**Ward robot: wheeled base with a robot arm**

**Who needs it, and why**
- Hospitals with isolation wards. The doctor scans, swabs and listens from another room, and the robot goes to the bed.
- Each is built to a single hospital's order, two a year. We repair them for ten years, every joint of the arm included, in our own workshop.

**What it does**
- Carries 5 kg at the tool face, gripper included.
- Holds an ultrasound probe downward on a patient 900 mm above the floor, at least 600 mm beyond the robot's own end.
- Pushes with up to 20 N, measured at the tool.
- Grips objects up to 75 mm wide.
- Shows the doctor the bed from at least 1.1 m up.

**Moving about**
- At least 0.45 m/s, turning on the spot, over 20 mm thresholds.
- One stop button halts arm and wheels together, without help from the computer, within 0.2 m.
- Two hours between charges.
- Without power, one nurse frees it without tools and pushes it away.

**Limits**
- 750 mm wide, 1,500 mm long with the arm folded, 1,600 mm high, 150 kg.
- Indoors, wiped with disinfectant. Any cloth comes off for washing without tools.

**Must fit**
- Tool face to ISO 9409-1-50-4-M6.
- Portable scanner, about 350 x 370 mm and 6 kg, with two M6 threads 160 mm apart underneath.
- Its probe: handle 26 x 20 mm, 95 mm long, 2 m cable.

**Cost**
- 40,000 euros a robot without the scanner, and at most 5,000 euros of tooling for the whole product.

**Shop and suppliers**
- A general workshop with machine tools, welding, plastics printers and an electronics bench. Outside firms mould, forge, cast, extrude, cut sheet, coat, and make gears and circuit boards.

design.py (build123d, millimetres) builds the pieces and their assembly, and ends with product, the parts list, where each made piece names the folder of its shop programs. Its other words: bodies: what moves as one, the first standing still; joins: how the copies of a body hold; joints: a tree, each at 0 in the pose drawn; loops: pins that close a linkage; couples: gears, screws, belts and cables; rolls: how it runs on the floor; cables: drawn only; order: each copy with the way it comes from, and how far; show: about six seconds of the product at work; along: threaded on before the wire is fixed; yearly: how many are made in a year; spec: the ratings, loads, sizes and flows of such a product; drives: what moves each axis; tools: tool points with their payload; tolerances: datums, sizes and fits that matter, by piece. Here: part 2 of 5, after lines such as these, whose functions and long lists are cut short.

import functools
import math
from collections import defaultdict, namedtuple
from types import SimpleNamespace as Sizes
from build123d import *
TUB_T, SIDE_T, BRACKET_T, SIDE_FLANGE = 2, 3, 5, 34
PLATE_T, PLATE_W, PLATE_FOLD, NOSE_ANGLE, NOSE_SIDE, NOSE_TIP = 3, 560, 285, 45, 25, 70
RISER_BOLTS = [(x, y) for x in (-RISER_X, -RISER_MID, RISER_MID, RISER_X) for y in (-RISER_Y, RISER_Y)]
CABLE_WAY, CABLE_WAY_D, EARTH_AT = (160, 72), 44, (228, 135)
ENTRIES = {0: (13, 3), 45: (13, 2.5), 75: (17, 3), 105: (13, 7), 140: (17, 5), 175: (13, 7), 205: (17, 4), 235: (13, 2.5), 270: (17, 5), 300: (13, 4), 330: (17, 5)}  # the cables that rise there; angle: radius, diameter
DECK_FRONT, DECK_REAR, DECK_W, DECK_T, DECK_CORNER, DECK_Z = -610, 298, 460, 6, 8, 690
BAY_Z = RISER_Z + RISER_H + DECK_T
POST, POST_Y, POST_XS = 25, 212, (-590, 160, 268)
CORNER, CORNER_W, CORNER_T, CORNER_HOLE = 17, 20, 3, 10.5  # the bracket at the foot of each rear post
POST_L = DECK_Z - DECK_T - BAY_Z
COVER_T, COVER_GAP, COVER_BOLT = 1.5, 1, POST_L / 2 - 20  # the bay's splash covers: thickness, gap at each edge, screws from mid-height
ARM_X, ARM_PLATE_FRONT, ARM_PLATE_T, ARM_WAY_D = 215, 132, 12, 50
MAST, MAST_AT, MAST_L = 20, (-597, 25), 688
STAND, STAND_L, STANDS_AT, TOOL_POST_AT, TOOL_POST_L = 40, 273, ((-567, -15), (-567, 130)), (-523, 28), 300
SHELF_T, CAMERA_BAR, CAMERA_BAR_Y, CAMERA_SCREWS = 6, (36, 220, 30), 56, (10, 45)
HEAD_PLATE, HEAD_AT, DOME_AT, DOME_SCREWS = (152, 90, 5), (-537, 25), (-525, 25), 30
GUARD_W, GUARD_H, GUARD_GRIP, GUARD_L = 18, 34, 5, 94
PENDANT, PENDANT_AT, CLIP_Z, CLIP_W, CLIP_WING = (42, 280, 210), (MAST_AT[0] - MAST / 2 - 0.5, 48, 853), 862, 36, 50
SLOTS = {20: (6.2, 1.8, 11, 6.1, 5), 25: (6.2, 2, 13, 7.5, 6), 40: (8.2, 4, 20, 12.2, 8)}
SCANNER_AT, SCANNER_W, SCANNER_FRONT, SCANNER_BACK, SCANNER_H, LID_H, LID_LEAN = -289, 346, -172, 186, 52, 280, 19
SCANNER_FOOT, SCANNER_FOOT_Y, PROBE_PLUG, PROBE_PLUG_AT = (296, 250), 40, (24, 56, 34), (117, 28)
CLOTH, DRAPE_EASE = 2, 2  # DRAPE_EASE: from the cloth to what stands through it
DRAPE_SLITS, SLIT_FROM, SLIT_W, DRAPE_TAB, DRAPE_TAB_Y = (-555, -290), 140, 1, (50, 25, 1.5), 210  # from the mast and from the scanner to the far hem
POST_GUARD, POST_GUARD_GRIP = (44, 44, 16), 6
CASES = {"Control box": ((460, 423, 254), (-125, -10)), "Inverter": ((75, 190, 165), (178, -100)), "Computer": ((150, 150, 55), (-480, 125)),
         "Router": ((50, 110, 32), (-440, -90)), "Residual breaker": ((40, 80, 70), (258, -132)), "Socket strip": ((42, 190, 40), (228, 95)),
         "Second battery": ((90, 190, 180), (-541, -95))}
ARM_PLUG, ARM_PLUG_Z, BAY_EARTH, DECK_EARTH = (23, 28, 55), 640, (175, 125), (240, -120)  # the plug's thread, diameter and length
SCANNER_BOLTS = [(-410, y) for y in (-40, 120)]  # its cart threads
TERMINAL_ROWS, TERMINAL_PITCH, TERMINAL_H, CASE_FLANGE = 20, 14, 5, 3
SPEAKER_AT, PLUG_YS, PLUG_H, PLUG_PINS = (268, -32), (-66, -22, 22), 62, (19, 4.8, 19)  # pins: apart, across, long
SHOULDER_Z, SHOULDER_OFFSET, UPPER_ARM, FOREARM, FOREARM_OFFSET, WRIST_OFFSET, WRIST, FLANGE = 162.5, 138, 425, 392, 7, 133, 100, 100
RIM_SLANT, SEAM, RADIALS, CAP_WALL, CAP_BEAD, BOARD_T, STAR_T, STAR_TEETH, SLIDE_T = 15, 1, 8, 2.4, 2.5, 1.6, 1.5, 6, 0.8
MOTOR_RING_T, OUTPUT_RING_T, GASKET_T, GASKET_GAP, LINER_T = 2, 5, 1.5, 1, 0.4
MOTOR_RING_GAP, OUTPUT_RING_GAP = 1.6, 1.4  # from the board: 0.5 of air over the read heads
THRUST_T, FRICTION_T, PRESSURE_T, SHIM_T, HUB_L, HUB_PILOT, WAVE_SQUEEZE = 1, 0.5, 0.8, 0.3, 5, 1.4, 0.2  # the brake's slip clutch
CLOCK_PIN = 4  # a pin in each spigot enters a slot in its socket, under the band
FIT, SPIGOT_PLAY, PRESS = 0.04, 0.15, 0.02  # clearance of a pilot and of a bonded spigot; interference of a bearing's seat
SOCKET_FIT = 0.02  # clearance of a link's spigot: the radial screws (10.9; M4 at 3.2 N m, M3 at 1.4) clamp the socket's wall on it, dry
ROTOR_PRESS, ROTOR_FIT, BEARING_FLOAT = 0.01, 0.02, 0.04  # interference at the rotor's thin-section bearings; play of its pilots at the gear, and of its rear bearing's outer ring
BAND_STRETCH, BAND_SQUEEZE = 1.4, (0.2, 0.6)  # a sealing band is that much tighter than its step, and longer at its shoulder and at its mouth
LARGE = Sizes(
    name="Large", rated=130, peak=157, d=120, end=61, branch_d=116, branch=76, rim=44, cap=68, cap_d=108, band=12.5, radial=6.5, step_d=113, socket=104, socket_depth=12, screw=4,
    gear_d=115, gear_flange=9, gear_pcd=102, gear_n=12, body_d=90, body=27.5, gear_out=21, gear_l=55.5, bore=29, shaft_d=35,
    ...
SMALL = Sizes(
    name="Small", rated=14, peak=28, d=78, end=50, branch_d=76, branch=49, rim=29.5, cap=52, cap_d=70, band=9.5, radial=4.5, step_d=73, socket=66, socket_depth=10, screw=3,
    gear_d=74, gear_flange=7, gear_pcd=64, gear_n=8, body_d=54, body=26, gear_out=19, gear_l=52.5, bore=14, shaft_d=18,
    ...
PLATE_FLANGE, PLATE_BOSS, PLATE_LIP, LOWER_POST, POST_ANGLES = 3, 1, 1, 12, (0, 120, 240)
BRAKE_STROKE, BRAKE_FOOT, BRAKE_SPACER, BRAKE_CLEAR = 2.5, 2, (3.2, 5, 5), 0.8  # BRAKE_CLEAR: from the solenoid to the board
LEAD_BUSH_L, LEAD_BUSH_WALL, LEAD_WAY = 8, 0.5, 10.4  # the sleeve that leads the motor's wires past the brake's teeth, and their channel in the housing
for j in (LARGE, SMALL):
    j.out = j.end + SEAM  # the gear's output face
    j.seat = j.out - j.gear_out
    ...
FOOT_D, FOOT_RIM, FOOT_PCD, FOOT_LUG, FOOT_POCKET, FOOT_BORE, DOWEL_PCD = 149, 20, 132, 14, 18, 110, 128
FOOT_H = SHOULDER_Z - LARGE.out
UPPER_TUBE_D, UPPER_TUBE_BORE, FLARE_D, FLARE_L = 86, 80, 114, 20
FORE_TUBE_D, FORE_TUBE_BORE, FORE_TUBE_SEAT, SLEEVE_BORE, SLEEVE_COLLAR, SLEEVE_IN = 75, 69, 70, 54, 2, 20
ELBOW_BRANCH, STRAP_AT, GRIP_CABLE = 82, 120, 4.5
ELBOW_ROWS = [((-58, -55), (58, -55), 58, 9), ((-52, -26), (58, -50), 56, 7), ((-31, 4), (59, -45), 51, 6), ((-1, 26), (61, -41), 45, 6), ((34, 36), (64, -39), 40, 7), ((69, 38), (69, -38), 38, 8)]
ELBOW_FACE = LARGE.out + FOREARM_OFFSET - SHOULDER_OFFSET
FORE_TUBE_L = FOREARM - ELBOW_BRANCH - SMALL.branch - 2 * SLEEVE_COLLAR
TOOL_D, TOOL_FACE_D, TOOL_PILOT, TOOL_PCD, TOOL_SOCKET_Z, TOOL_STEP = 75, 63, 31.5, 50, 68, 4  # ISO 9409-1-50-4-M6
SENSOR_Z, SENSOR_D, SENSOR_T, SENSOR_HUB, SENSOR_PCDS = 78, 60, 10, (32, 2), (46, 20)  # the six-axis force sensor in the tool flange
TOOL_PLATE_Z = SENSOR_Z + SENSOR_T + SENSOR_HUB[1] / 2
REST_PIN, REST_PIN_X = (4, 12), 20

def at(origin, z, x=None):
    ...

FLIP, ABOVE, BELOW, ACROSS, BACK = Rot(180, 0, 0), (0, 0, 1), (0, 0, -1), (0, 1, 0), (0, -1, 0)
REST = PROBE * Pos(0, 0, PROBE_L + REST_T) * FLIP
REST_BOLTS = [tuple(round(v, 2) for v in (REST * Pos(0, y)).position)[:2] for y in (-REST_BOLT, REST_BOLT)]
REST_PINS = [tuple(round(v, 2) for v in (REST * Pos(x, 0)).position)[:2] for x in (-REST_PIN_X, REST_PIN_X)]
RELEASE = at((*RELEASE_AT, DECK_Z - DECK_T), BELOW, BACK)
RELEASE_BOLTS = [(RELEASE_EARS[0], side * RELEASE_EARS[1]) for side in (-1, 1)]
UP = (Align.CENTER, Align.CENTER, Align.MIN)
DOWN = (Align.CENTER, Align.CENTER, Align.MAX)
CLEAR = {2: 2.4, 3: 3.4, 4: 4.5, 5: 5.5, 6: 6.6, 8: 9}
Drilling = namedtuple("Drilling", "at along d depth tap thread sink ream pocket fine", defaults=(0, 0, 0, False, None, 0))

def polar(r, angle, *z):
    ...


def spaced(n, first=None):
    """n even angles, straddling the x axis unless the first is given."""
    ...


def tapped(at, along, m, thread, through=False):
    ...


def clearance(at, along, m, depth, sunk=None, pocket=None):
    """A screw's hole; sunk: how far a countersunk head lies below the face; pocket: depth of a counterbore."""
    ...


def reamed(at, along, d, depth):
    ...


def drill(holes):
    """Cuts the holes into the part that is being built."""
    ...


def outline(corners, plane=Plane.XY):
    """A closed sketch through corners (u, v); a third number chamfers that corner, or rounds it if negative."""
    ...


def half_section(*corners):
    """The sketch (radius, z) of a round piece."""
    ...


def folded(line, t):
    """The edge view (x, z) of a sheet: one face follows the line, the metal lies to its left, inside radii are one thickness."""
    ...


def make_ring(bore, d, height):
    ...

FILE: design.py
def make_panel_part(d, key):
    """A key switch or a socket: the bezel stands on z = 0."""
    with BuildPart() as part:
        revolve(half_section((0, -34), (d / 2, -34), (d / 2, 0), (d / 2 + 4, 0), (d / 2 + 4, 7, 2), (0, 7)), Axis.Z)
        if key:
            with BuildSketch(Plane.XZ):
                with Locations((0, 18)):
                    RectangleRounded(20, 24, 6)
            extrude(amount=1.2, both=True)
            with Locations(Plane((-19, 0, 25), z_dir=(0, 1, 1))):
                Torus(15, 1.3)  # key ring
    return part.part


def make_earth_lug():
    with BuildPart() as lug:
        add(make_ring(5.3, 10, 1))
        with Locations((0, -4, 0)):
            Box(5, 8, 1, align=(Align.CENTER, Align.MAX, Align.MIN))
        with Locations(Plane((0, -8, 2.5), z_dir=(0, -1, 0))):
            Cylinder(2.5, 8, align=UP)
    return lug.part


def make_cable_entry():
    with BuildPart() as entry:
        r = CABLE_WAY_D / 2
        revolve(half_section((0, -PLATE_T - 2), (r + 0.3, -PLATE_T - 2, 1), (r + 0.3, 0), (r + 4, 0), (r + 4, 3, -2), (0, 3)), Axis.Z)
        drill([Drilling(polar(radius, angle, 3), (0, 0, -1), d + 0.2, PLATE_T + 6) for angle, (radius, d) in ENTRIES.items()])
    return entry.part


def make_grommet():
    with BuildPart() as grommet:
        r = MAST_LEAD_D / 2
        revolve(half_section((r - 2, -DECK_T - 1), (r + 0.3, -DECK_T - 1, 0.8), (r + 0.3, 0), (r + 3, 0), (r + 3, 2, -1), (r - 2, 2, -1)), Axis.Z)
    return grommet.part


def make_panel_nut(d):
    with BuildPart() as nut:
        with BuildSketch():
            RegularPolygon(d / 2 + 3, 6, major_radius=False)
        extrude(amount=4)
        Hole(d / 2)
    return nut.part


# ---- Bay, deck and mast
POSTS_AT = [(x, y) for x in POST_XS for y in (-POST_Y, POST_Y)]
CORNERS_AT = [(POST_XS[-1] + POST / 2, y) for y in (-POST_Y, POST_Y)]
FOOT_BOLTS = [polar(FOOT_PCD / 2, a) for a in spaced(4)]
FOOT_DOWELS = [polar(DOWEL_PCD / 2, a) for a in (90, 270)]


def flange_screws(size, at=(0, 0)):
    rows = (-size[1] / 4, size[1] / 4) if size[1] > 200 else (0,)
    return [(at[0] + side * (size[0] / 2 + 7), at[1] + y) for side in (-1, 1) for y in rows]


BAY_FLOOR_HOLES = ([clearance((*at, DECK_T), (0, 0, -1), 6, DECK_T + 1, sunk=0.1) for at in RISER_BOLTS] + [clearance((*at, DECK_T), (0, 0, -1), 6, DECK_T + 1) for at in POSTS_AT]
                   + [tapped((*at, DECK_T), (0, 0, -1), 5, DECK_T, through=True) for case in CASES.values() for at in flange_screws(*case)] + [clearance((*SPEAKER_AT, DECK_T), (0, 0, -1), 6, DECK_T + 1)]
                   + [tapped((*at, DECK_T), (0, 0, -1), 5, DECK_T, through=True) for at in (BAY_EARTH, *[(x + CORNER_HOLE, y) for x, y in CORNERS_AT])])
DECK_HOLES = ([clearance((*at, DECK_T), (0, 0, -1), 6, DECK_T + 1, sunk=0.1 if at[0] < 0 else None) for at in POSTS_AT]
              + [clearance((*at, DECK_T), (0, 0, -1), m, DECK_T + 1) for at, m in ((MAST_AT, 5), (STANDS_AT[0], 8), (STANDS_AT[1], 8), (TOOL_POST_AT, 8), (DECK_EARTH, 5), *[(p, 6) for p in SCANNER_BOLTS])]
              + [tapped((*at, DECK_T), (0, 0, -1), 5, DECK_T, through=True) for at in (*REST_BOLTS, *[tuple((RELEASE * Pos(*p)).position)[:2] for p in RELEASE_BOLTS])]
              + [reamed((*at, DECK_T), (0, 0, -1), REST_PIN[0] - 0.02, DECK_T + 1) for at in REST_PINS])
ARM_PLATE_HOLES = ([clearance((*at, ARM_PLATE_T), (0, 0, -1), 6, ARM_PLATE_T + 1, sunk=0.1) for at in POSTS_AT if at[0] > 0]
                   + [tapped((ARM_X + x, y, ARM_PLATE_T), (0, 0, -1), 8, ARM_PLATE_T, through=True) for x, y in FOOT_BOLTS]
                   + [reamed((ARM_X + x, y, ARM_PLATE_T), (0, 0, -1), 7.98, ARM_PLATE_T + 1) for x, y in FOOT_DOWELS]
                   + [tapped((*DECK_EARTH, ARM_PLATE_T), (0, 0, -1), 5, ARM_PLATE_T, through=True)])
MAST_LEAD_AT, MAST_LEAD_D = (-528, 90), 26


def make_table(front, thickness, ways, holes):
    with BuildPart() as plate:
        with BuildSketch():
            with Locations(((front + DECK_REAR) / 2, 0)):
                RectangleRounded(DECK_REAR - front, DECK_W, DECK_CORNER)
            for at, d in ways:
                with Locations(at):
                    Circle(d / 2, mode=Mode.SUBTRACT)
        extrude(amount=thickness)
        drill(holes)
    return plate.part


def make_bay_floor():
    return make_table(DECK_FRONT, DECK_T, [(CABLE_WAY, CABLE_WAY_D)], BAY_FLOOR_HOLES)


def make_deck():
    return make_table(DECK_FRONT, DECK_T, [((ARM_X, 0), ARM_WAY_D), (MAST_LEAD_AT, MAST_LEAD_D)], DECK_HOLES)


def make_arm_plate():
    return make_table(ARM_PLATE_FRONT, ARM_PLATE_T, [((ARM_X, 0), ARM_WAY_D)], ARM_PLATE_HOLES)


# The bay's splash covers are screwed to the posts' outer slots, inside the deck's edge
BAY_MID = ((POST_XS[0] + POST_XS[-1]) / 2, BAY_Z + POST_L / 2)  # x, z
BAY_SIDE_BOLTS = [(x - BAY_MID[0], z) for x in POST_XS for z in (-COVER_BOLT, COVER_BOLT)]
BAY_FRONT_BOLTS = [(y, z) for y in (-POST_Y, POST_Y) for z in (-COVER_BOLT, COVER_BOLT)]
BAY_COVERS = [("Bay side cover", at((BAY_MID[0], side * (POST_Y + POST / 2), BAY_MID[1]), (0, side, 0), (1, 0, 0)), BAY_SIDE_BOLTS) for side in (-1, 1)]
BAY_COVERS.append(("Bay front cover", at((POST_XS[0] - POST / 2, 0, BAY_MID[1]), (-1, 0, 0), ACROSS), BAY_FRONT_BOLTS))


def make_bay_cover(span, bolts):
    """It lies flat; span: between its outermost posts"""
    with BuildPart() as cover:
        Box(span + POST - 2 * COVER_GAP, POST_L - 2 * COVER_GAP, COVER_T, align=UP)
        drill([clearance((*p, 0), (0, 0, 1), 5, COVER_T + 1) for p in bolts])
    return cover.part


def make_bay_side_cover():
    return make_bay_cover(POST_XS[-1] - POST_XS[0], BAY_SIDE_BOLTS)


def make_bay_front_cover():
    return make_bay_cover(2 * POST_Y, BAY_FRONT_BOLTS)


def profile_corners(size):
    opening, lip, wide, depth, _ = SLOTS[size]
    edge, web = size / 2, 0.06 * size
    half = [(edge, opening / 2), (edge - lip, opening / 2), (edge - lip, wide / 2), (wide / 2 + web, wide / 2), (edge - depth, edge - depth - web)]
    side = [(edge - 1, -edge), (edge, 1 - edge)] + [(x, -y) for x, y in half] + half[::-1]
    return [tuple(Vector(p).rotate(Axis.Z, turn))[:2] for turn in (0, 90, 180, 270) for p in side]


def profile_holes(size, length):
    return [tapped((0, 0, z), (0, 0, way), SLOTS[size][4], 20) for z, way in ((0, 1), (length, -1))]


def make_profile(size, length):
    with BuildPart() as profile:
        extrude(outline(profile_corners(size)), length)
        Hole(profile_holes(size, length)[0].d / 2)
        drill(profile_holes(size, length))
    return profile.part


SHELF_HOLES = ([clearance((0, at[1] - CAMERA_BAR_Y, SHELF_T), (0, 0, -1), 8, SHELF_T + 1, sunk=0.1) for at in STANDS_AT] + [clearance((0, y, SHELF_T), (0, 0, -1), 6, SHELF_T + 1) for y in CAMERA_SCREWS])
HEAD_HOLES = ([clearance((MAST_AT[0] - HEAD_AT[0], 0, HEAD_PLATE[2]), (0, 0, -1), 5, HEAD_PLATE[2] + 1)]
              + [clearance((DOME_AT[0] - HEAD_AT[0], y, HEAD_PLATE[2]), (0, 0, -1), 5, HEAD_PLATE[2] + 1) for y in (-DOME_SCREWS, DOME_SCREWS)])
HEAD_DOWEL = [reamed((MAST_AT[0] - HEAD_AT[0] + MAST / 2 - 1.5, 0, HEAD_PLATE[2]), (0, 0, -1), 5.98, HEAD_PLATE[2] + 1)]  # it stands in the mast's slot


def make_camera_shelf():
    with BuildPart() as shelf:
        with BuildSketch():
            with Locations((0, (STANDS_AT[0][1] + STANDS_AT[1][1]) / 2 - CAMERA_BAR_Y)):
                RectangleRounded(STAND - 6, STANDS_AT[1][1] - STANDS_AT[0][1] + STAND, 3)
            with Locations((MAST_AT[0] - STANDS_AT[0][0], MAST_AT[1] - CAMERA_BAR_Y)):  # an eye that steadies the mast
                RectangleRounded(MAST + 16, MAST + 16, 3)
                Rectangle(MAST + 0.6, MAST + 0.6, mode=Mode.SUBTRACT)
        extrude(amount=SHELF_T)
        drill(SHELF_HOLES)
    return shelf.part


CAMERA_HOLES = [tapped((0, y, 0), (0, 0, 1), 6, 16) for y in CAMERA_SCREWS]


def make_camera_bar():
    with BuildPart() as bar:
        Box(*CAMERA_BAR, align=UP)
        fillet(bar.edges(), 9)
        drill(CAMERA_HOLES + [Drilling((-CAMERA_BAR[0] / 2, y, CAMERA_BAR[2] / 2), (1, 0, 0), 12, 2) for y in (-80, 0, 80)])  # lenses
    return bar.part


def make_head_plate():
    with BuildPart() as plate:
        with BuildSketch():
            RectangleRounded(*HEAD_PLATE[:2], 3)
        extrude(amount=HEAD_PLATE[2])
        drill(HEAD_HOLES + HEAD_DOWEL)
    return plate.part


GUARD_CORNERS = [(-GUARD_GRIP, 0), (0, 0), (0, HEAD_PLATE[2]), (-GUARD_GRIP - 8, HEAD_PLATE[2]), (-GUARD_GRIP - 8, 15, -4), (GUARD_W - GUARD_GRIP, 15, -10),
                 (GUARD_W - GUARD_GRIP, 15 - GUARD_H, -8), (-GUARD_GRIP, 15 - GUARD_H, -4)]


def make_edge_guard():
    with BuildPart() as guard:
        extrude(outline(GUARD_CORNERS, Plane.XZ), GUARD_L / 2, both=True)
    return guard.part


def make_post_guard():
    with BuildPart() as guard:
        Box(*POST_GUARD, align=UP)
        fillet(guard.edges().filter_by(Axis.Z) + guard.edges().group_by(Axis.Z)[-1], 4)
        Box(STAND, STAND, POST_GUARD_GRIP, align=UP, mode=Mode.SUBTRACT)
    return guard.part


DOME_HOLES = [tapped((0, y, 0), (0, 0, -1), 5, 13) for y in (-DOME_SCREWS, DOME_SCREWS)]
DOME_BALL = (34, -60)  # radius, height of its middle
AERIAL, AERIAL_AT = (9, 76), (63, 223, -14)  # diameter, length; radius, angle, top


def make_dome_camera():
    with BuildPart() as camera:
        revolve(half_section((0, 0), (46, 0), (56, -14, -10), (57, -30, -3), (44, -38), (43, -37.5), (42, -38.5), (42.5, -39.5), (39, -46, -14), (35, -62), (0, -62)), Axis.Z)
        with Locations(polar(*AERIAL_AT)):
            aerial = Cylinder(AERIAL[0] / 2, AERIAL[1], align=DOWN, mode=Mode.PRIVATE)
        add(aerial.fillet(3, aerial.edges().filter_by(GeomType.CIRCLE)))
        with Locations(at(polar(AERIAL_AT[0], AERIAL_AT[1], AERIAL_AT[2] - 8), polar(-1, AERIAL_AT[1], 0))):  # its swivel
            Cylinder(3.5, 12, align=UP)
        with Locations((0, 0, DOME_BALL[1])):
            Sphere(DOME_BALL[0])
        with Locations((38, 0, -78)):
            Box(52, 24, 56, mode=Mode.SUBTRACT)
        drill(DOME_HOLES)
    return camera.part


def make_dome_lens():
    with BuildPart() as lens:
        with Locations((0, 0, DOME_BALL[1])):
            Sphere(DOME_BALL[0] + 0.5)
        with Locations((38, 0, -78)):
            Box(52, 24, 56, mode=Mode.INTERSECT)
    return lens.part


# The pendant's bracket is folded round the near post; its x and z are the robot's x and y, from the post's middle.
CLIP_BACK = PENDANT_AT[0] - STANDS_AT[0][0]
CLIP_SIDE = -STAND / 2 - BRACKET_T
CLIP_LINE = [(STAND / 2, STAND / 2), (STAND / 2, CLIP_SIDE), (CLIP_BACK, CLIP_SIDE), (CLIP_BACK, CLIP_SIDE - CLIP_WING)]
CLIP_WING_HOLES = (CLIP_SIDE - 23, CLIP_SIDE - 41)
CLIP_POST_HOLES = (-10, 10)


def make_pendant_bracket():
    with BuildPart() as bracket:
        extrude(folded(CLIP_LINE, BRACKET_T), CLIP_W / 2, both=True)
        drill([clearance((CLIP_BACK, 0, z), (1, 0, 0), 5, BRACKET_T + 1) for z in CLIP_WING_HOLES] + [clearance((STAND / 2, y, 0), (1, 0, 0), 5, BRACKET_T + 1) for y in CLIP_POST_HOLES])
    return bracket.part


PENDANT_HOLES = [tapped((0, STANDS_AT[0][1] + y - PENDANT_AT[1], CLIP_Z - PENDANT_AT[2]), (-1, 0, 0), 5, 13) for y in CLIP_WING_HOLES]
PENDANT_LOOP = (90, 11, -50)  # length, height, place
PENDANT_SCREEN, STOP_AT = (205, 155, -22), (112, 45)


def make_pendant():
    """Its back lies on x = 0."""
    with BuildPart() as case:
        with BuildSketch(Plane.YZ):
            RectangleRounded(*PENDANT[1:], 16)
        extrude(amount=-PENDANT[0])
        fillet(case.edges().filter_by(Axis.X, reverse=True), 5)
        with BuildSketch(Plane.YZ.offset(-0.7 * PENDANT[0])):  # the seam between its shells
            RectangleRounded(PENDANT[1] + 2, PENDANT[2] + 2, 16)
            RectangleRounded(PENDANT[1] - 2 * SEAM, PENDANT[2] - 2 * SEAM, 16 - SEAM, mode=Mode.SUBTRACT)
        extrude(amount=SEAM, mode=Mode.SUBTRACT)
        with BuildSketch(Plane.YZ.offset(-PENDANT[0] / 2)):  # the loop that it hangs by
            with Locations((PENDANT_LOOP[2], PENDANT[2] / 2)):
                SlotOverall(PENDANT_LOOP[0], 2 * PENDANT_LOOP[1])
                SlotOverall(PENDANT_LOOP[0] - 8, 2 * PENDANT_LOOP[1] - 8, mode=Mode.SUBTRACT)
        extrude(amount=7, both=True)
        with Locations((-PENDANT[0], PENDANT_SCREEN[2], 0)):
            Box(4, *PENDANT_SCREEN[:2], mode=Mode.SUBTRACT)
        with BuildSketch(Plane.YZ):  # the wells of the screws that close it
            with GridLocations(PENDANT[1] - 30, PENDANT[2] / 2 - 25, 2, 3):
                Circle(3.5)
        extrude(amount=-4, mode=Mode.SUBTRACT)
        drill(PENDANT_HOLES)
    return case.part


def make_pane(width, height):
    """A screen's glass for a recess of that size."""
    with BuildPart() as pane:
        Box(width - 3, height - 3, 1.5, align=UP)
    return pane.part


def make_stop_button():
    with BuildPart() as button:
        revolve(half_section((0, 0), (11, 0), (11, 12), (19, 12), (19, 22, -5), (0, 24)), Axis.Z)
    return button.part


def make_bay_case(size):
    with BuildPart() as case:
        Box(*size, align=UP)
        fillet(case.edges().filter_by(Axis.Z), min(size) / 8)
        with Locations(*flange_screws(size)):
            Box(16, 30, CASE_FLANGE, align=UP)
        drill([clearance((*at, CASE_FLANGE), (0, 0, -1), 5, CASE_FLANGE + 1) for at in flange_screws(size)])
    return case.part


ARM_SOCKET = at((CASES["Control box"][0][0] / 2, -CASES["Control box"][1][1], ARM_PLUG_Z - BAY_Z), (1, 0, 0))
ARM_SOCKET_L = 10


def make_control_box():
    with BuildPart() as box:
        add(make_bay_case(CASES["Control box"][0]))
        with Locations(ARM_SOCKET):  # the arm's keyed socket
            Cylinder(ARM_PLUG[0] / 2, ARM_SOCKET_L, align=UP)
    return box.part


def make_arm_plug():
    """It ends the arm's harness, and passes the holes in deck and arm plate"""
    thread, d, length = ARM_PLUG
    with BuildPart() as plug:
        revolve(half_section((0, ARM_SOCKET_L), (thread / 2, ARM_SOCKET_L), (thread / 2, 1), (d / 2, 1, 0.5), (d / 2, 20, 1), (d / 2 - 2, 20), (d / 2 - 2, length - 12),
                             (d / 2 - 5, length, 1), (0, length)), Axis.Z)
    return plug.part


def make_plug():
    with BuildPart() as plug:
        Box(30, 34, 46, align=UP)
        fillet(plug.edges().filter_by(Axis.Z) + plug.edges().group_by(Axis.Z)[-1], 5)
        Cylinder(5, PLUG_H, align=UP)
        with GridLocations(PLUG_PINS[0], 1, 2, 1):
            Cylinder(PLUG_PINS[1] / 2, PLUG_PINS[2], align=DOWN)
    return plug.part


def make_socket_strip():
    size = CASES["Socket strip"][0]
    with BuildPart() as strip:
        add(make_bay_case(size))
        with Locations(*[(0, y, size[2]) for y in PLUG_YS]):
            with GridLocations(PLUG_PINS[0], 1, 2, 1):
                Hole(PLUG_PINS[1] / 2, PLUG_PINS[2] + 1)
    return strip.part


SPEAKER_HOLES = [tapped((0, 0, 0), (0, 0, 1), 6, 16)]


def make_speaker():
    with BuildPart() as speaker:
        revolve(half_section((0, 0), (27, 0), (29, 22, -8), (15, 44, -12), (21, 78, -16), (14, 104, -10), (0, 104)), Axis.Z)
        drill(SPEAKER_HOLES + [Drilling((21, 0, 78), (-1, 0, 0), 22, 6)])
    return speaker.part


# The scanner's middle lies on x = 0. The cloth's face is z = 0; its foot stands through that on the deck.
LID = Plane((0, SCANNER_BACK - 26, SCANNER_H), x_dir=(1, 0, 0), z_dir=(0, -math.cos(math.radians(LID_LEAN)), math.sin(math.radians(LID_LEAN))))
SCREEN = (296, 222, 146)  # width, height, middle above the hinge
SCANNER_HOLES = [tapped((x - SCANNER_AT, y, -CLOTH), (0, 0, 1), 6, 16) for x, y in SCANNER_BOLTS]


def scanner_foot(more=0):
    with BuildSketch(Plane.XY.offset(-CLOTH)) as foot:
        with Locations((0, SCANNER_FOOT_Y)):
            RectangleRounded(*[size + 2 * more for size in SCANNER_FOOT], 20 + more)
    return foot.sketch


def make_scanner():
    w = SCANNER_W / 2
    with BuildPart() as scanner:
        plan = outline([(-w, SCANNER_BACK, -16), (-w, SCANNER_FRONT + 24, -60), (0, SCANNER_FRONT - 14, -420), (w, SCANNER_FRONT + 24, -60), (w, SCANNER_BACK, -16)])
        with BuildSketch(Plane.XY.offset(8)):
            add(plan)
        extrude(amount=SCANNER_H - 14)
        fillet(scanner.edges().filter_by(Axis.Z, reverse=True), 9)
        with BuildSketch(Plane.XY.offset(SCANNER_H / 2)):  # the seam between its shells
            Rectangle(2 * SCANNER_W, 2 * SCANNER_W)
            offset(plan, -SEAM, mode=Mode.SUBTRACT)
        extrude(amount=SEAM, mode=Mode.SUBTRACT)
        extrude(scanner_foot(), 10 + CLOTH)
        with BuildSketch(Plane.YZ.offset(w - 9)):  # the probe's plug, drawn as one with its socket
            with Locations(PROBE_PLUG_AT):
                RectangleRounded(*PROBE_PLUG[1:], 5)
        extrude(amount=PROBE_PLUG[0] + 9)
        chamfer(scanner.faces().sort_by(Axis.X)[-1].edges(), 2)
        with BuildSketch():  # carrying handle
            with Locations((0, SCANNER_FRONT + 38)):
                SlotOverall(190, 26)
        extrude(amount=SCANNER_H, mode=Mode.SUBTRACT)
        with Locations((0, 80, SCANNER_H - 6)):  # keys
            with GridLocations(22, 20, 12, 3):
                Box(18, 16, 3)
        with Locations((0, -30, SCANNER_H - 16)):  # trackball
            Sphere(18)
        with Locations((0, -30, SCANNER_H - 6)):
            with PolarLocations(62, 8):
                Cylinder(11, 4)
        with Locations((0, SCANNER_BACK - 22, SCANNER_H - 7)):  # hinge ridge
            Box(SCANNER_W - 30, 22, 7, align=UP)
        drill(SCANNER_HOLES)
    return scanner.part


def make_scanner_lid():
    """It is hinged, and drawn fixed in its open position"""
    with BuildPart() as lid:
        extrude(outline([(-SCANNER_W / 2, 0, -8), (SCANNER_W / 2, 0, -8), (SCANNER_W / 2, LID_H, -24), (-SCANNER_W / 2, LID_H, -24)], LID), -18)
        fillet(lid.edges().filter_by(Axis(LID.origin, LID.z_dir), reverse=True), 4)
        with Locations(LID.location * Pos(0, SCREEN[2])):
            Box(*SCREEN[:2], 4, mode=Mode.SUBTRACT)
        with BuildSketch(LID):  # the bezel's screws, the latch's slots and the line of the hinge cover
            with Locations((0, SCREEN[2])):
                with GridLocations(SCREEN[0] + 24, SCREEN[1] - 12, 2, 2):
                    Circle(3)
            with Locations((0, LID_H - 12)):
                with GridLocations(SCREEN[0] - 30, 0, 2, 1):
                    SlotOverall(14, 5)
            with Locations((0, 14)):
                Rectangle(SCANNER_W, 1.5 * SEAM)
        extrude(amount=-1.5, mode=Mode.SUBTRACT)
        split(bisect_by=Plane.XY.offset(SCANNER_H))
    return lid.part


# The drape's fall: x, y at the deck's edge and at FALL_Z, from its near rear end round the front to its far rear end.
FALL_Z = 190
FALL = [(303, -70, 346, -245), (303, -120, 362, -266), (303, -175, 344, -286), (303, -215, 366, -310), (300, -232, 352, -338), (285, -235, 300, -322), (245, -235, 250, -350),
        (200, -235, 185, -322), (150, -235, 120, -330), (90, -235, 50, -346), (30, -235, -10, -328), (-30, -235, -70, -340), (-90, -235, -130, -352), (-150, -235, -175, -322),
        (-210, -235, -215, -326), (-280, -235, -255, -356), (-340, -235, -330, -318), (-390, -235, -400, -296), (-430, -235, -470, -338), (-490, -235, -520, -308),
        (-550, -235, -565, -312), (-590, -235, -605, -276), (-607, -234, -650, -330), (-613, -229, -740, -318), (-615, -218, -822, -262), (-615, -195, -760, -200),
        (-615, -150, -660, -160), (-615, -80, -680, -80), (-615, 0, -650, 0), (-615, 80, -680, 80), (-615, 150, -650, 150), (-615, 205, -680, 215), (-613, 229, -700, 290),
        (-597, 235, -620, 300), (-540, 235, -540, 280), (-450, 235, -450, 325), (-350, 235, -350, 318), (-250, 235, -250, 345), (-150, 235, -150, 320),
        (-50, 235, -50, 345), (50, 235, 50, 320), (150, 235, 140, 330), (250, 235, 235, 318), (350, 237, 300, 300)]  # far side
NEAR_HEM = [(-860, 420), (-768, 322), (-680, 216), (-620, 268), (-560, 288), (-520, 274), (-440, 270), (-240, 286), (-130, 266), (45, 274), (210, 308), (280, 338), (420, 336)]
FAR_HEM = [(-860, 300), (-100, 330), (200, 420), (225, 455), (165, 528), (260, 574), (300, 584), (420, 640)]
# Bunched cloth: height, middle and half axes of each section; drawn solid
BUNCHES = [[(691, 212, -156, 92, 76), (730, 214, -138, 64, 52), (770, 212, -120, 38, 26), (796, 210, -112, 14, 9)],
           [(688, 192, 240, 160, 7), (735, 180, 242, 98, 10), (765, 170, 242, 52, 9), (780, 168, 242, 24, 4)],
           [(691, -486, -42, 23, 186), (725, -486, 10, 17, 128), (752, -486, 50, 13, 84), (768, -486, 66, 6, 62)]]


def fall_line(t, aside):
    """The drape's line at share t of its fall, that far to its outside."""
    line = [Vector(x + (u - x) * t, y + (v - y) * t, DECK_Z + CLOTH - (DECK_Z + CLOTH - FALL_Z) * t) for x, y, u, v in FALL]
    ways = [(line[min(k + 1, len(line) - 1)] - line[max(k - 1, 0)]).normalized() for k in range(len(line))]
    steps = [math.dist(a[:2], b[:2]) + 0.25 * math.dist(a[2:], b[2:]) for a, b in zip(FALL, FALL[1:])]
    return Edge.make_spline([p + Vector(-w.Y, w.X) * aside for p, w in zip(line, ways)], parameters=[sum(steps[:k]) for k in range(len(line))])


def make_drape():
    """Nothing is screwed through it: with its two tabs pulled open, it lifts off the probe's rest and draws away from mast and scanner, without tools."""
    def strip(t):
        a, b = fall_line(t, CLOTH / 2), fall_line(t, -CLOTH / 2)
        return Face(Wire([a, Edge.make_line(a @ 1, b @ 1), b, Edge.make_line(b @ 0, a @ 0)]))

    edge = fall_line(0, 0)
    with BuildPart() as drape:
        loft([strip(0.001), strip(1)], ruled=True)
        for hem, side in ((NEAR_HEM, 1), (FAR_HEM, -1)):
            extrude(outline([(hem[0][0], 100), *hem, (hem[-1][0], 100)], Plane.XZ.offset(-100)), side * 600, mode=Mode.SUBTRACT)
        with BuildPart(mode=Mode.PRIVATE) as top:
            extrude(Face(Wire([edge, Edge.make_line(edge @ 1, edge @ 0)])), CLOTH, dir=(0, 0, -1))
            with Locations((ARM_PLATE_FRONT - 4, -DECK_W / 2 - 4, DECK_Z)):  # it climbs the arm plate's near corner
                Box(DECK_REAR - ARM_PLATE_FRONT + 8, 150, ARM_PLATE_T + CLOTH, align=Align.MIN)
            for bunch in BUNCHES:
                loft([Plane((x, y, z)).location * Face(Wire.make_ellipse(a, b)) for z, x, y, a, b in bunch])
            with Locations((ARM_PLATE_FRONT, -DECK_W / 2, DECK_Z - 5)):
                Box(DECK_REAR - ARM_PLATE_FRONT, DECK_W, ARM_PLATE_T + 5, align=Align.MIN, mode=Mode.SUBTRACT)
            with Locations((DECK_REAR, -60, DECK_Z - 5)):
                Box(80, 288, 10, align=Align.MIN, mode=Mode.SUBTRACT)
            with Locations((ARM_X, 0, DECK_Z)):
                Cylinder(FOOT_D / 2 + 2, 40, align=UP, mode=Mode.SUBTRACT)
            with Locations((DECK_FRONT + 1, -38, DECK_Z - 5)):  # gathered round the mast and posts, and drawn cut away there
                Box(108, 192, 120, align=Align.MIN, mode=Mode.SUBTRACT)
            for opening in (Pos(SCANNER_AT, 0, DECK_Z + CLOTH) * scanner_foot(DRAPE_EASE), REST * rest_foot(DRAPE_EASE)):
                extrude(opening, 2 * CLOTH, both=True, mode=Mode.SUBTRACT)
        add(top.part)
        with Locations(*[(x, SLIT_FROM, FALL_Z) for x in DRAPE_SLITS]):
            Box(SLIT_W, DECK_W, DECK_Z, align=(Align.CENTER, Align.MIN, Align.MIN), mode=Mode.SUBTRACT)
    return drape.part


def make_drape_tab():
    with BuildPart() as tab:
        with BuildSketch():
            RectangleRounded(*DRAPE_TAB[:2], 4)
        extrude(amount=DRAPE_TAB[2])
    return tab.part


# ---- Arm
def radial_seats(j, face):
    """Where the heads of the screws round a socket lie; the socket's mouth is the plane face, and looks along its z."""
    return [face.location * Plane(polar(j.step_d / 2, a, -j.radial), z_dir=polar(1, a, 0)).location for a in spaced(RADIALS)]


def socket_holes(j, face):
    return [clearance(tuple(s.position), tuple(-Plane(s).z_dir), j.screw, (j.step_d - j.socket) / 2 + 1, sunk=0.25) for s in radial_seats(j, face)]


def spigot_holes(j, z, wall=None):
    return [tapped(polar(j.socket / 2, a, z), polar(-1, a, 0), j.screw, wall or j.radial_screw - 2.5, through=bool(wall)) for a in spaced(RADIALS)]


def pin_hole(j, z, angle=0):
    """The seat of a spigot's clocking pin."""
    return [reamed(polar(j.socket / 2, angle, z), polar(-1, angle, 0), CLOCK_PIN - 0.02, j.pin_depth)]


def clock_slot(j):
    """Length, width and depth of the slot for that pin; it crosses the socket's wall at +x."""
    return j.step_d - j.socket, CLOCK_PIN + FIT, j.radial + CLOCK_PIN / 2 + 0.3


def cut_socket(j, face):
    """The socket for a spigot, the slot for its pin, the step for its band and the holes for its screws."""
    r, step = j.socket / 2, j.step_d / 2
    for corners in ([(0, 1), (r + 0.5, 1), (r + 0.5, 0), (r, -0.5), (r, -j.socket_depth), (0, -j.socket_depth)], [(step, 1), (step + 4, 1), (step + 4, -j.band), (step, -j.band)]):
        revolve(face.location * half_section(*corners), Axis(face.origin, face.z_dir), mode=Mode.SUBTRACT)
    add(face.location * Pos((j.step_d + j.socket) / 4, 0) * Box(*clock_slot(j), align=DOWN, mode=Mode.PRIVATE), mode=Mode.SUBTRACT)
    drill(socket_holes(j, face))


def branch_face(at, slot=BELOW):
    return Plane((at, 0, 0), x_dir=slot, z_dir=(1, 0, 0))


def rim_plane(j):
    """The slanted seat of the cap; its z looks into the cap."""
    return Plane(Pos(0, 0, -j.rim) * Rot(0, 180 + RIM_SLANT, 0))


@functools.cache
def housing_skin(d, branch_d, end, branch, back):
    """A joint's barrel and branch, blended."""
    with BuildPart() as skin:
        with Locations((0, 0, end)):
            Cylinder(d / 2, end + back, align=DOWN, rotation=(0, 0, 180))
        with Locations(branch_face(0)):
            Cylinder(branch_d / 2, branch, align=UP, rotation=(0, 0, 90))
        fillet([e for e in skin.edges() if e.geom_type == GeomType.BSPLINE], 2.5)
    return skin.part


def housing_bores(j):
    """Diameter and floor of each bore, from the output end."""
    steps = [(j.gear_d + 0.2, j.seat), (j.body_d + ROTOR_FIT, j.seat - j.body - 1), (j.stator_d + 0.05, j.stack_top - j.stack), (j.winding_d, j.shelf)]
    return [(d, z + j.shift) for d, z in steps]


def gear_holes(j):
    return [tapped(polar(j.gear_pcd / 2, a, j.seat + j.shift), (0, 0, -1), j.screw, j.gear_screw - j.gear_flange + 1.5) for a in spaced(j.gear_n)]


def shelf_angles(j):
    """The board's three standoffs, and the solenoid's two screws."""
    return (*POST_ANGLES, *[side * j.brake_ears - j.brake_angle for side in (-1, 1)])


def shelf_holes(j):
    return [tapped(polar(j.post_r, a, j.shelf + j.shift), (0, 0, 1), 3, 7.5) for a in shelf_angles(j)]


def lead_way(j):
    """The channel in the shelf, from the windings out to the sleeve of their wires, and its depth."""
    with BuildSketch(Plane.XY.offset(j.shelf + j.shift)) as way:
        SlotCenterPoint(polar(j.winding_d / 2 - LEAD_WAY / 4, -j.lead_angle), polar(j.lead_r, -j.lead_angle), LEAD_WAY)
    return way.sketch, j.stack_top - j.stack - 1 - j.shelf


def cable_way(j):
    """The slot that leads from the socket into the room under the cap."""
    floor, width, top, low = j.way
    with BuildSketch(Plane.YZ.offset(floor)) as way:
        with Locations((0, (top + low) / 2)):
            RectangleRounded(width, top - low, 7)
    return way.sketch


def make_housing(j):
    end, bores = j.end + j.shift, housing_bores(j)
    wall = [(bores[0][0] / 2, end)] + [p for (d, z), (below, _) in zip(bores, bores[1:] + [(j.room_d, 0)]) for p in ((d / 2, z), (below / 2, z))]
    wall[2] += (0.5,)
    with BuildPart() as housing:
        add(housing_skin(j.d, j.branch_d, end, j.branch, j.cap))
        split(bisect_by=rim_plane(j), keep=Keep.BOTTOM)
        revolve(half_section((0, end), *wall, (j.room_d / 2, -j.cap), (0, -j.cap)), Axis.Z, mode=Mode.SUBTRACT)
        cut_socket(j, branch_face(j.branch))
        extrude(cable_way(j), j.branch - j.way[0], dir=(1, 0, 0), mode=Mode.SUBTRACT)
        extrude(*lead_way(j), mode=Mode.SUBTRACT)
        drill(gear_holes(j) + shelf_holes(j))
    return housing.part


def make_cap_gasket(j):
    """Squeezed by a third when the cap's bosses meet the standoffs"""
    with BuildPart() as gasket:
        with BuildSketch():
            for d, mode in ((j.d - 0.4, Mode.ADD), (j.room_d, Mode.SUBTRACT)):
                Ellipse(d / 2 / math.cos(math.radians(RIM_SLANT)), d / 2, mode=mode)
        extrude(amount=GASKET_T)
    return gasket.part

def make_cap(j):
    def shell(wall):
        rim = Wire.make_ellipse((j.d / 2 - wall) / math.cos(math.radians(RIM_SLANT)), j.d / 2 - wall, rim_plane(j))
        crown = Wire.make_circle(j.cap_d / 2 - wall, Plane((j.d / 50, 0, wall - j.cap), x_dir=(-1, 0, 0), z_dir=(0, 0, -1)))
        solid = Solid.make_loft([rim, crown], ruled=True)
        return solid.fillet(6 - wall, solid.faces().sort_by(Axis.Z)[0].edges())

    with BuildPart() as cap:
        add(shell(0))
        with BuildSketch(rim_plane(j)):  # the bead round its rim
            for r, mode in ((j.d / 2, Mode.ADD), (j.d / 2 - CAP_WALL, Mode.SUBTRACT)):
                Ellipse(r / math.cos(math.radians(RIM_SLANT)), r, mode=mode)
        extrude(amount=GASKET_GAP + CAP_BEAD, dir=(0, 0, -1))
        add(shell(CAP_WALL), mode=Mode.SUBTRACT)
        split(bisect_by=rim_plane(j).offset(GASKET_GAP))
        with Locations(*[polar(j.post_r, a, j.boss) for a in POST_ANGLES]):
            Cylinder(4.6, j.cap + j.boss - 2, align=DOWN)
        drill([Drilling(polar(j.post_r, a, -j.cap), (0, 0, 1), CLEAR[3], j.cap + j.boss + 1, pocket=(6.6, j.cap + j.boss - 2)) for a in POST_ANGLES])
    return cap.part


def output_holes(j):
    grip = j.out_screw - j.screw - 1
    return [clearance(polar(j.out_pcd / 2, a, j.out + j.socket_depth), (0, 0, -1), j.screw, j.socket_depth + 1, pocket=j.socket_depth - grip) for a in spaced(j.gear_n, 0)]


def make_output_flange(j):
    """Screwed to the gear's output; it is the spigot for the next link"""
    r, top, low, tube = (j.socket - SOCKET_FIT) / 2, j.out + j.socket_depth, j.out - SLIDE_T, j.tube_bearing[0] / 2
    with BuildPart() as flange:
        revolve(half_section((r, low, 0.3), (r, top, 0.8), (tube - j.tube_wall, top, 2.5), (tube - j.tube_wall, top - 4), (tube + FIT / 2, top - 4), (tube + FIT / 2, j.out + 1.5, 0.3),
                             (j.shaft_d / 2 + 1, j.out + 1.5), (j.shaft_d / 2 + 1, j.out), ((j.out_d + FIT) / 2, j.out), ((j.out_d + FIT) / 2, low)), Axis.Z)
        drill(output_holes(j) + spigot_holes(j, j.out + j.radial) + pin_hole(j, j.out + j.radial))
    return flange.part


def cable_tube_length(j):
    return j.out + j.socket_depth - 4 - j.tube_end


def make_cable_tube(j):
    return make_ring(j.tube_bearing[0] - 2 * j.tube_wall, j.tube_bearing[0] - FIT / 2, cable_tube_length(j))


def make_tube_liner(j):
    """The wires twist in it"""
    bore = j.tube_bearing[0] - 2 * j.tube_wall
    return make_ring(bore - 2 * LINER_T, bore + 0.2, cable_tube_length(j) + 4)


def output_ring_holes(j):
    return [tapped((j.output_ring / 2, 0, 2), (-1, 0, 0), 2, (j.output_ring - j.tube_bearing[0]) / 2 + 0.2, through=True)]


def make_output_encoder_ring(j):
    """Its set screw lets it come off, so that the board can be changed"""
    with BuildPart() as ring:
        add(make_ring(j.tube_bearing[0] + FIT, j.output_ring, OUTPUT_RING_T))
        drill(output_ring_holes(j))
    return ring.part


def rotor_holes(j):
    return [Drilling(polar(j.in_pcd / 2, a, j.tail), (0, 0, 1), 3.2, j.input - j.tail + 1) for a in spaced(6, 0)]


def make_rotor_shaft(j):
    """Six long screws clamp it, with the thrust plate and the brake hub, to the gear's input. Its shoulder touches only the rear bearing's inner ring"""
    seat, pilot, bore = (j.tube_bearing[1] - ROTOR_PRESS) / 2, (j.in_d + ROTOR_FIT) / 2, j.tube_bearing[1] / 2 - 1.5
    journal, shoulder, magnets = (j.bearing[0] + ROTOR_PRESS) / 2, tube_bearing_at(j) + j.tube_bearing[2], (j.rotor_bore - FIT) / 2
    neck = j.bearing[0] / 2 + 0.75
    step = [(neck, j.rear), (neck, j.stack_top - j.stack - 2), (magnets, j.stack_top - j.stack - 2, 0.3)] if magnets > neck else [(magnets, j.rear)]
    with BuildPart() as shaft:
        revolve(half_section((seat, j.tail, 0.3), (journal, j.tail, 0.3), (journal, j.rear), *step, (magnets, j.stack_top), (j.rotor_bore / 2 + 2.5, j.stack_top),
                             (j.rotor_bore / 2 + 2.5, j.collar), (pilot, j.collar, 0.3), (pilot, j.input), (bore, j.input), (bore, shoulder), (seat, shoulder)), Axis.Z)
        drill(rotor_holes(j))
    return shaft.part


def tube_bearing_at(j):
    return j.tail + HUB_PILOT + 0.1


def end_plate_holes(j):
    top = j.shelf - PLATE_FLANGE
    return ([clearance(polar(j.post_r, a, top), (0, 0, 1), 3, PLATE_FLANGE + 1) for a in shelf_angles(j)]
            + [Drilling(polar(j.lead_r, -j.lead_angle, top), (0, 0, 1), j.lead_hole, PLATE_FLANGE + 1)])  # for the motor's leads


def make_end_plate(j):
    """The gear's bearings locate the rotor. Its rear bearing floats here: the outer ring slides, and a wave washer on the lip presses the bearing against the shaft's shoulder"""
    seat, low, pilot = (j.bearing[1] + BEARING_FLOAT) / 2, j.lip - PLATE_LIP, (j.winding_d - FIT) / 2
    with BuildPart() as plate:
        revolve(half_section((j.preload[0] / 2, low), (seat + 2, low, 0.3), (seat + 2, j.shelf - PLATE_FLANGE), (j.plate_d / 2, j.shelf - PLATE_FLANGE), (j.plate_d / 2, j.shelf),
                             (pilot, j.shelf), (pilot, j.rear, 0.3), (seat, j.rear, 0.3), (seat, j.lip), (j.preload[0] / 2, j.lip)), Axis.Z)
        drill(end_plate_holes(j))
    return plate.part


def make_lead_bush(j):
    return make_ring(j.lead_hole - 2 * LEAD_BUSH_WALL, j.lead_hole + 0.3, LEAD_BUSH_L)


# The brake: the wave spring squeezes the toothed ring, with its two dry linings, between the thrust plate and the pressure plate, so that it slips on the rotor when the pin catches it at speed.
# Large joint, 150 N: it holds 234 N m at a friction of 0.3 and 156 at 0.2, where the loaded arm asks 143; at 0.45 it slips at 351, under the reducer's momentary 369. Small joint, 30 N: 29, 19 and 43 N m.
# The shim under the spring is chosen to set the slip torque, and changed as the linings wear: 0.1 mm is a twentieth of it in a large joint.
def hub_d(j):
    return j.wave[0] - 0.5


def make_thrust_plate(j):
    """Clamped between the rotor shaft and the brake hub. Its rim stands past the linings, and flings off what grease the bearing's seal lets by"""
    with BuildPart() as plate:
        with BuildSketch():
            Circle(j.wave[1] / 2 + 1.5)
            Circle(j.tube_bearing[1] / 2 + 0.05, mode=Mode.SUBTRACT)
            with PolarLocations(j.in_pcd / 2, 6):
                Circle(1.6, mode=Mode.SUBTRACT)
        extrude(amount=THRUST_T)
    return plate.part


def hub_holes(j):
    return [Drilling(polar(j.in_pcd / 2, a, j.tail - THRUST_T), (0, 0, -1), 3.2, HUB_L + 1) for a in spaced(6, 0)]


def motor_ring_seat(j):
    return j.board + MOTOR_RING_GAP + MOTOR_RING_T


def flats_end(j):
    return j.pressure - 0.5


def make_brake_hub(j):
    """The brake ring turns on it, and its two flats drive the pressure plate; its flange seats the wave spring and carries the motor's encoder ring"""
    pilot, ring, face = (j.tube_bearing[1] - FIT) / 2, motor_ring_seat(j), j.tail - THRUST_T
    bore, heads, rim = j.tube_bearing[1] / 2 - 1, j.in_pcd / 2 + 3, (j.motor_ring[1] + FIT) / 2
    with BuildPart() as hub:
        revolve(half_section((bore, j.tail + HUB_PILOT), (pilot, j.tail + HUB_PILOT, 0.3), (pilot, face), (hub_d(j) / 2, face, 0.3), (hub_d(j) / 2, j.spring), (rim + 1, j.spring),
                             (rim + 1, ring - 0.8), (rim, ring - 0.8, 0.3), (rim, ring), (heads, ring), (heads, j.hub), (bore, j.hub)), Axis.Z)
        with Locations(*[(0, side * (j.hub_flats / 2 + 2), flats_end(j)) for side in (-1, 1)]):
            Box(hub_d(j), 4, HUB_L, align=UP, mode=Mode.SUBTRACT)
        drill(hub_holes(j))
    return hub.part


def make_friction_washer(j):
    """A dry lining, bonded to the brake ring"""
    return make_ring(hub_d(j) + 0.3, j.wave[1], FRICTION_T)


def make_pressure_plate(j):
    """It slides on the hub's flats, and spreads the spring's force over the lining"""
    with BuildPart() as plate:
        with BuildSketch():
            Circle(hub_d(j) / 2 + 0.15)
            Rectangle(j.wave[1], j.hub_flats + 0.3, mode=Mode.INTERSECT)
        bore = extrude(amount=PRESSURE_T, mode=Mode.PRIVATE)
        Cylinder(j.wave[1] / 2, PRESSURE_T, align=UP)
        add(bore, mode=Mode.SUBTRACT)
    return plate.part


def make_brake_shim(j):
    return make_ring(hub_d(j) + 0.3, j.wave[1], SHIM_T)


def make_wave_spring(size):
    """Three waves; it is drawn a little higher than it sits"""
    bore, d, t, high = size
    wave = (high + WAVE_SQUEEZE - t) / 2
    rim = lambda r: Edge.make_spline([polar(r, a, wave + wave * math.cos(math.radians(3 * a))) for a in spaced(36, 0)], periodic=True)
    with BuildPart() as spring:
        extrude(Face.make_surface_from_curves(rim(bore / 2), rim(d / 2)), amount=t, dir=(0, 0, 1))
    return spring.part


def make_brake_ring(j):
    """The solenoid's pin drops between its teeth"""
    with BuildPart() as ring:
        with BuildSketch():
            with PolarLocations(0, STAR_TEETH, start_angle=180 / STAR_TEETH):
                Rectangle(j.star_d / 2, 5, align=(Align.MIN, Align.CENTER))
            Circle(j.star_root / 2)
            Circle(hub_d(j) / 2 + 0.15, mode=Mode.SUBTRACT)
        extrude(amount=STAR_T)
    return ring.part


def solenoid_ears(j):
    return [Vector(polar(j.post_r, side * j.brake_ears)) - (j.brake_r, 0) for side in (-1, 1)]


def make_solenoid(j):
    """It lies along the joint's axis, with x outward; its pin leaves the flange at z = 0. Drawn switched on"""
    ears = solenoid_ears(j)
    with BuildPart() as solenoid:
        Box(*j.coil, align=UP)
        chamfer(solenoid.edges().filter_by(Axis.Z), 1)
        with BuildSketch():
            SlotCenterPoint((ears[1].X, 0), ears[1], 7)
        extrude(amount=BRAKE_FOOT)
        drill([clearance((p.X, p.Y, BRAKE_FOOT), (0, 0, -1), 3, BRAKE_FOOT + 1) for p in ears] + [Drilling((0, 0, 0), (0, 0, 1), j.brake_pin[0] + 0.1, j.brake_pin[1])])
    return solenoid.part


def board_hole(j):
    return j.tube_bearing[0] + 3


def motor_port(j):
    return polar(j.motor_port[0], j.lead_angle), j.lead_angle + j.motor_port[1]


def board_notches(j):
    """Middle and radius of each notch: the wires from the branch and the motor pass the board's edge here."""
    (_, y), _ = j.branch_port
    edge = j.plate_d / 2 + 0.5
    return [((math.sqrt(edge ** 2 - y ** 2) - 0.3, side * y), j.notch) for side in (-1, 1)] + [(polar(edge - 0.5, j.lead_angle), j.notch)]


def make_drive_board(j):
    """Its parts side looks up, toward the cap"""
    with BuildPart() as board:
        with BuildSketch():
            Circle(j.plate_d / 2 + 0.5)
            Circle(board_hole(j) / 2, mode=Mode.SUBTRACT)
            with Locations(*[polar(j.post_r, a) for a in POST_ANGLES]):
                Circle(1.6, mode=Mode.SUBTRACT)
            for middle, radius in board_notches(j):
                with Locations(middle):
                    Circle(radius, mode=Mode.SUBTRACT)
            with Locations(polar(j.brake_r + j.coil[0] / 2, j.brake_angle)):  # the solenoid stands through it here
                RectangleRounded(2 * (j.coil[0] + BRAKE_CLEAR), j.coil[1] + 2 * BRAKE_CLEAR, 1.5, rotation=j.brake_angle, mode=Mode.SUBTRACT)
        extrude(amount=BOARD_T)
    return board.part


def make_slide_ring(j):
    """The face seal of a turning seam: the next link's band presses it on to the housing's machined end, and takes it round."""
    return make_ring(j.socket + 0.3, j.d, SLIDE_T)


def make_band(j):
    """It is drawn as long as it is made, and is squeezed between its shoulder and the slide ring or the link's tube."""
    return make_ring(j.step_d - BAND_STRETCH, j.step_d + 5, j.band + sum(BAND_SQUEEZE))


# The strain wave unit seats on z = 0
def unit_output_holes(j):
    return [tapped(polar(j.out_pcd / 2, a, j.gear_out), (0, 0, -1), j.screw, 1.5 * j.screw) for a in spaced(j.gear_n, 0)]


def unit_input_holes(j):
    return [tapped(polar(j.in_pcd / 2, a, j.input - j.seat), (0, 0, 1), 3, min(j.rotor_screw - (j.input - j.hub) + 0.5, j.seat - j.body - j.input - 0.1), through=True) for a in spaced(6, 0)]


def make_gear_case(j):
    r, shaft, out = j.body_d / 2, j.shaft_d / 2 + 0.1, j.out_d / 2 + 0.1
    with BuildPart() as case:
        revolve(half_section((shaft, -j.body), (r, -j.body, 0.8), (r, 0), (j.gear_d / 2, 0), (j.gear_d / 2, j.gear_flange), (r, j.gear_flange), (r, j.gear_out - 1, 0.8),
                             (out, j.gear_out - 1), (out, 2), (shaft, 2)), Axis.Z)
        drill([clearance(polar(j.gear_pcd / 2, a, j.gear_flange), (0, 0, -1), j.screw, j.gear_flange + 1) for a in spaced(j.gear_n)])
    return case.part


def make_gear_output(j):
    with BuildPart() as disc:
        revolve(half_section((j.shaft_d / 2 + 0.1, 2.1), (j.out_d / 2, 2.1), (j.out_d / 2, j.gear_out, 0.2), (j.shaft_d / 2 + 0.1, j.gear_out)), Axis.Z)
        drill(unit_output_holes(j))
    return disc.part


def make_gear_input(j):
    low, step = j.input - j.seat, -j.body - 0.1
    with BuildPart() as shaft:
        revolve(half_section((j.bore / 2, low), (j.in_d / 2, low, 0.3), (j.in_d / 2, step), (j.shaft_d / 2, step), (j.shaft_d / 2, j.gear_out + 1), (j.bore / 2, j.gear_out + 1)), Axis.Z)
        drill(unit_input_holes(j))
    return shaft.part


def make_stator(j):
    """The stack lies from z = 0 up, with eighteen coils"""
    with BuildPart() as stator:
        add(make_ring(j.gap_d, j.stator_d, j.stack))
        inner, outer = j.gap_d / 2 + 1, j.winding_d / 2 - 1.2
        with Locations((0, 0, j.stack / 2)):
            with PolarLocations((inner + outer) / 2, 18):
                Box(outer - inner, 0.3 * inner, j.stack + 2 * j.winding)
    return stator.part


def make_rotor(j):
    return make_ring(j.rotor_bore, j.gap_d - 1.2, j.stack)


FOOT_MOUTH = Plane.XY.offset(FOOT_H)
FOOT_HOLES = [Drilling((*at, FOOT_LUG), (0, 0, -1), 8.5, FOOT_LUG + 1) for at in FOOT_BOLTS]
FOOT_DOWEL_HOLES = [reamed((*at, 0), (0, 0, 1), d, 10) for at, d in zip(FOOT_DOWELS, (8.02, 8.2))]  # one locates, one clocks


def foot_pockets():
    with BuildSketch(Plane.XY.offset(FOOT_LUG)) as pockets:
        with PolarLocations(FOOT_PCD / 2 + FOOT_POCKET / 2, 4, start_angle=45):
            SlotCenterToCenter(FOOT_POCKET, FOOT_POCKET)
    return pockets.sketch


def make_foot():
    j = LARGE
    neck = FOOT_H - j.band
    with BuildPart() as foot:
        revolve(half_section((FOOT_BORE / 2, 0, 0.5), (FOOT_D / 2, 0, 0.8), (FOOT_D / 2, FOOT_RIM), (j.branch_d / 2, neck), (j.step_d / 2, neck), (j.step_d / 2, FOOT_H),
                             (j.socket / 2 - 4, FOOT_H), (j.socket / 2 - 4, neck - 6)), Axis.Z)
        cut_socket(j, FOOT_MOUTH)
        extrude(foot_pockets(), FOOT_H, mode=Mode.SUBTRACT)
        drill(FOOT_HOLES + FOOT_DOWEL_HOLES)
    return foot.part


UPPER_HALF = UPPER_ARM / 2 - LARGE.branch
UPPER_TUBE_HOLES = [h for side in (-1, 1) for h in spigot_holes(LARGE, side * (UPPER_HALF + LARGE.radial), (LARGE.socket - UPPER_TUBE_BORE) / 2 + 0.2)]
UPPER_TUBE_PINS = [h for side in (-1, 1) for h in pin_hole(LARGE, side * (UPPER_HALF + LARGE.radial), 270)]


def make_upper_tube():
    tip, spigot = UPPER_HALF + LARGE.socket_depth - 0.5, (LARGE.socket - SOCKET_FIT) / 2
    end = [(UPPER_TUBE_D / 2, UPPER_HALF - FLARE_L - 4, -20), (FLARE_D / 2, UPPER_HALF - 4), (FLARE_D / 2, UPPER_HALF), (spigot, UPPER_HALF), (spigot, tip, 0.8), (UPPER_TUBE_BORE / 2, tip)]
    with BuildPart() as tube:
        revolve(half_section(*end, *[(p[0], -p[1], *p[2:]) for p in end[::-1]]), Axis.Z)
        drill(UPPER_TUBE_HOLES + UPPER_TUBE_PINS)
    return tube.part


ELBOW_MOUTH = Plane((0, 0, ELBOW_FACE), x_dir=(1, 0, 0), z_dir=(0, 0, -1))
ELBOW_END = branch_face(ELBOW_BRANCH, ABOVE)


def elbow_body(wall, past):
    """The elbow's outside, or the room inside that wall: a bend between two round mouths, which run on by past."""
    rings = []
    for back, throat, half, thick in ELBOW_ROWS:
        a, b = Vector(back[0], 0, back[1]), Vector(throat[0], 0, throat[1])
        plane, less = Plane((a + b) / 2, x_dir=b - a, z_dir=(b - a).cross(Vector(0, 1, 0))), thick * wall
        rings.append(plane.location * Face(Wire.make_ellipse((b - a).length / 2 - less, half - less)))
    with BuildPart() as body:
        loft(rings)
        extrude(rings[0], ELBOW_ROWS[0][0][1] - ELBOW_FACE + past, dir=(0, 0, -1))
        extrude(rings[-1], ELBOW_BRANCH - ELBOW_ROWS[-1][0][0] + past, dir=(1, 0, 0))
    return body.part


def make_elbow():
    with BuildPart() as elbow:
        add(elbow_body(False, 0))
        add(elbow_body(True, 1), mode=Mode.SUBTRACT)
        cut_socket(LARGE, ELBOW_MOUTH)
        cut_socket(SMALL, ELBOW_END)
    return elbow.part


SLEEVE_HOLES = spigot_holes(SMALL, -SMALL.radial, (SMALL.socket - SLEEVE_BORE) / 2 + 0.2)
# A flush pin on the far side ties each sleeve to the tube. The tube's two holes are in line, so wrist 1 lies parallel to the elbow
SLEEVE_PIN_L = 8
FORE_TUBE_PINS = [reamed((FORE_TUBE_D / 2, 0, z), (-1, 0, 0), CLOCK_PIN - 0.02, (FORE_TUBE_D - FORE_TUBE_SEAT) / 2 + 1) for z in (SLEEVE_IN / 2, FORE_TUBE_L - SLEEVE_IN / 2)]
SLEEVE_PINS = [reamed((d / 2, 0, z), (-1, 0, 0), CLOCK_PIN + fit, (d - SLEEVE_BORE) / 2 + 1) for d, z, fit in ((SMALL.socket, -SMALL.radial, -0.02), (FORE_TUBE_SEAT, SLEEVE_COLLAR + SLEEVE_IN / 2, 0.02))]


def make_tube_sleeve():
    """Bonded into the forearm tube, toward +z; it is the tube's spigot"""
    spigot, plug, top = (SMALL.socket - SOCKET_FIT) / 2, (FORE_TUBE_SEAT - SPIGOT_PLAY) / 2, SLEEVE_COLLAR + SLEEVE_IN
    with BuildPart() as sleeve:
        revolve(half_section((SLEEVE_BORE / 2, 0.5 - SMALL.socket_depth, 0.5), (spigot, 0.5 - SMALL.socket_depth, 0.8), (spigot, 0), (SMALL.branch_d / 2, 0), (SMALL.branch_d / 2, SLEEVE_COLLAR),
                             (plug, SLEEVE_COLLAR), (plug, top, 0.8), (SLEEVE_BORE / 2, top, 0.5)), Axis.Z)
        drill(SLEEVE_HOLES + SLEEVE_PINS)
    return sleeve.part


def make_forearm_tube():
    end = [(FORE_TUBE_BORE / 2, SLEEVE_IN + 1), (FORE_TUBE_SEAT / 2, SLEEVE_IN + 1), (FORE_TUBE_SEAT / 2, 0, 0.3), (FORE_TUBE_D / 2, 0)]  # the sleeve's seat
    with BuildPart() as tube:
        revolve(half_section(*end, *[(p[0], FORE_TUBE_L - p[1], *p[2:]) for p in end[::-1]]), Axis.Z)
        drill(FORE_TUBE_PINS)
    return tube.part


TOOL_MOUTH = Plane((0, 0, SMALL.out), x_dir=(1, 0, 0), z_dir=(0, 0, -1))
TOOL_BOLTS = [polar(TOOL_PCD / 2, a) for a in spaced(4)]
TOOL_DOWEL, TOOL_ROOM, TOOL_SOCKET_TURN = (0, -TOOL_PCD / 2), 58, 45
TOOL_PILOT_DEPTH, TOOL_PIN, TOOL_PIN_DEPTH, SENSOR_PIN, SENSOR_WAY, SPOT_FACE = 6, (6, 12), 7, (3, 6), 12, (12, 0.7)
TOOL_FACE_HOLES = [tapped((*at, FLANGE), (0, 0, -1), 6, FLANGE - TOOL_PLATE_Z, through=True) for at in TOOL_BOLTS] + [reamed((*TOOL_DOWEL, FLANGE), (0, 0, -1), TOOL_PIN[0], TOOL_PIN_DEPTH)]
TOOL_PLATE_HOLES = [clearance(polar(SENSOR_PCDS[1] / 2, a + TOOL_SOCKET_TURN, FLANGE - TOOL_PILOT_DEPTH), (0, 0, -1), 4, 5, sunk=0.1) for a in spaced(4)]
# The sensor's seats centre it, and its pins only clock it: in a radial slot in the plate (length, width, depth), and in a wide hole in the bulkhead
SENSOR_SLOT, SENSOR_PIN_PLAY = (SENSOR_PIN[0] + 1, SENSOR_PIN[0] + FIT, 4.5), 0.2
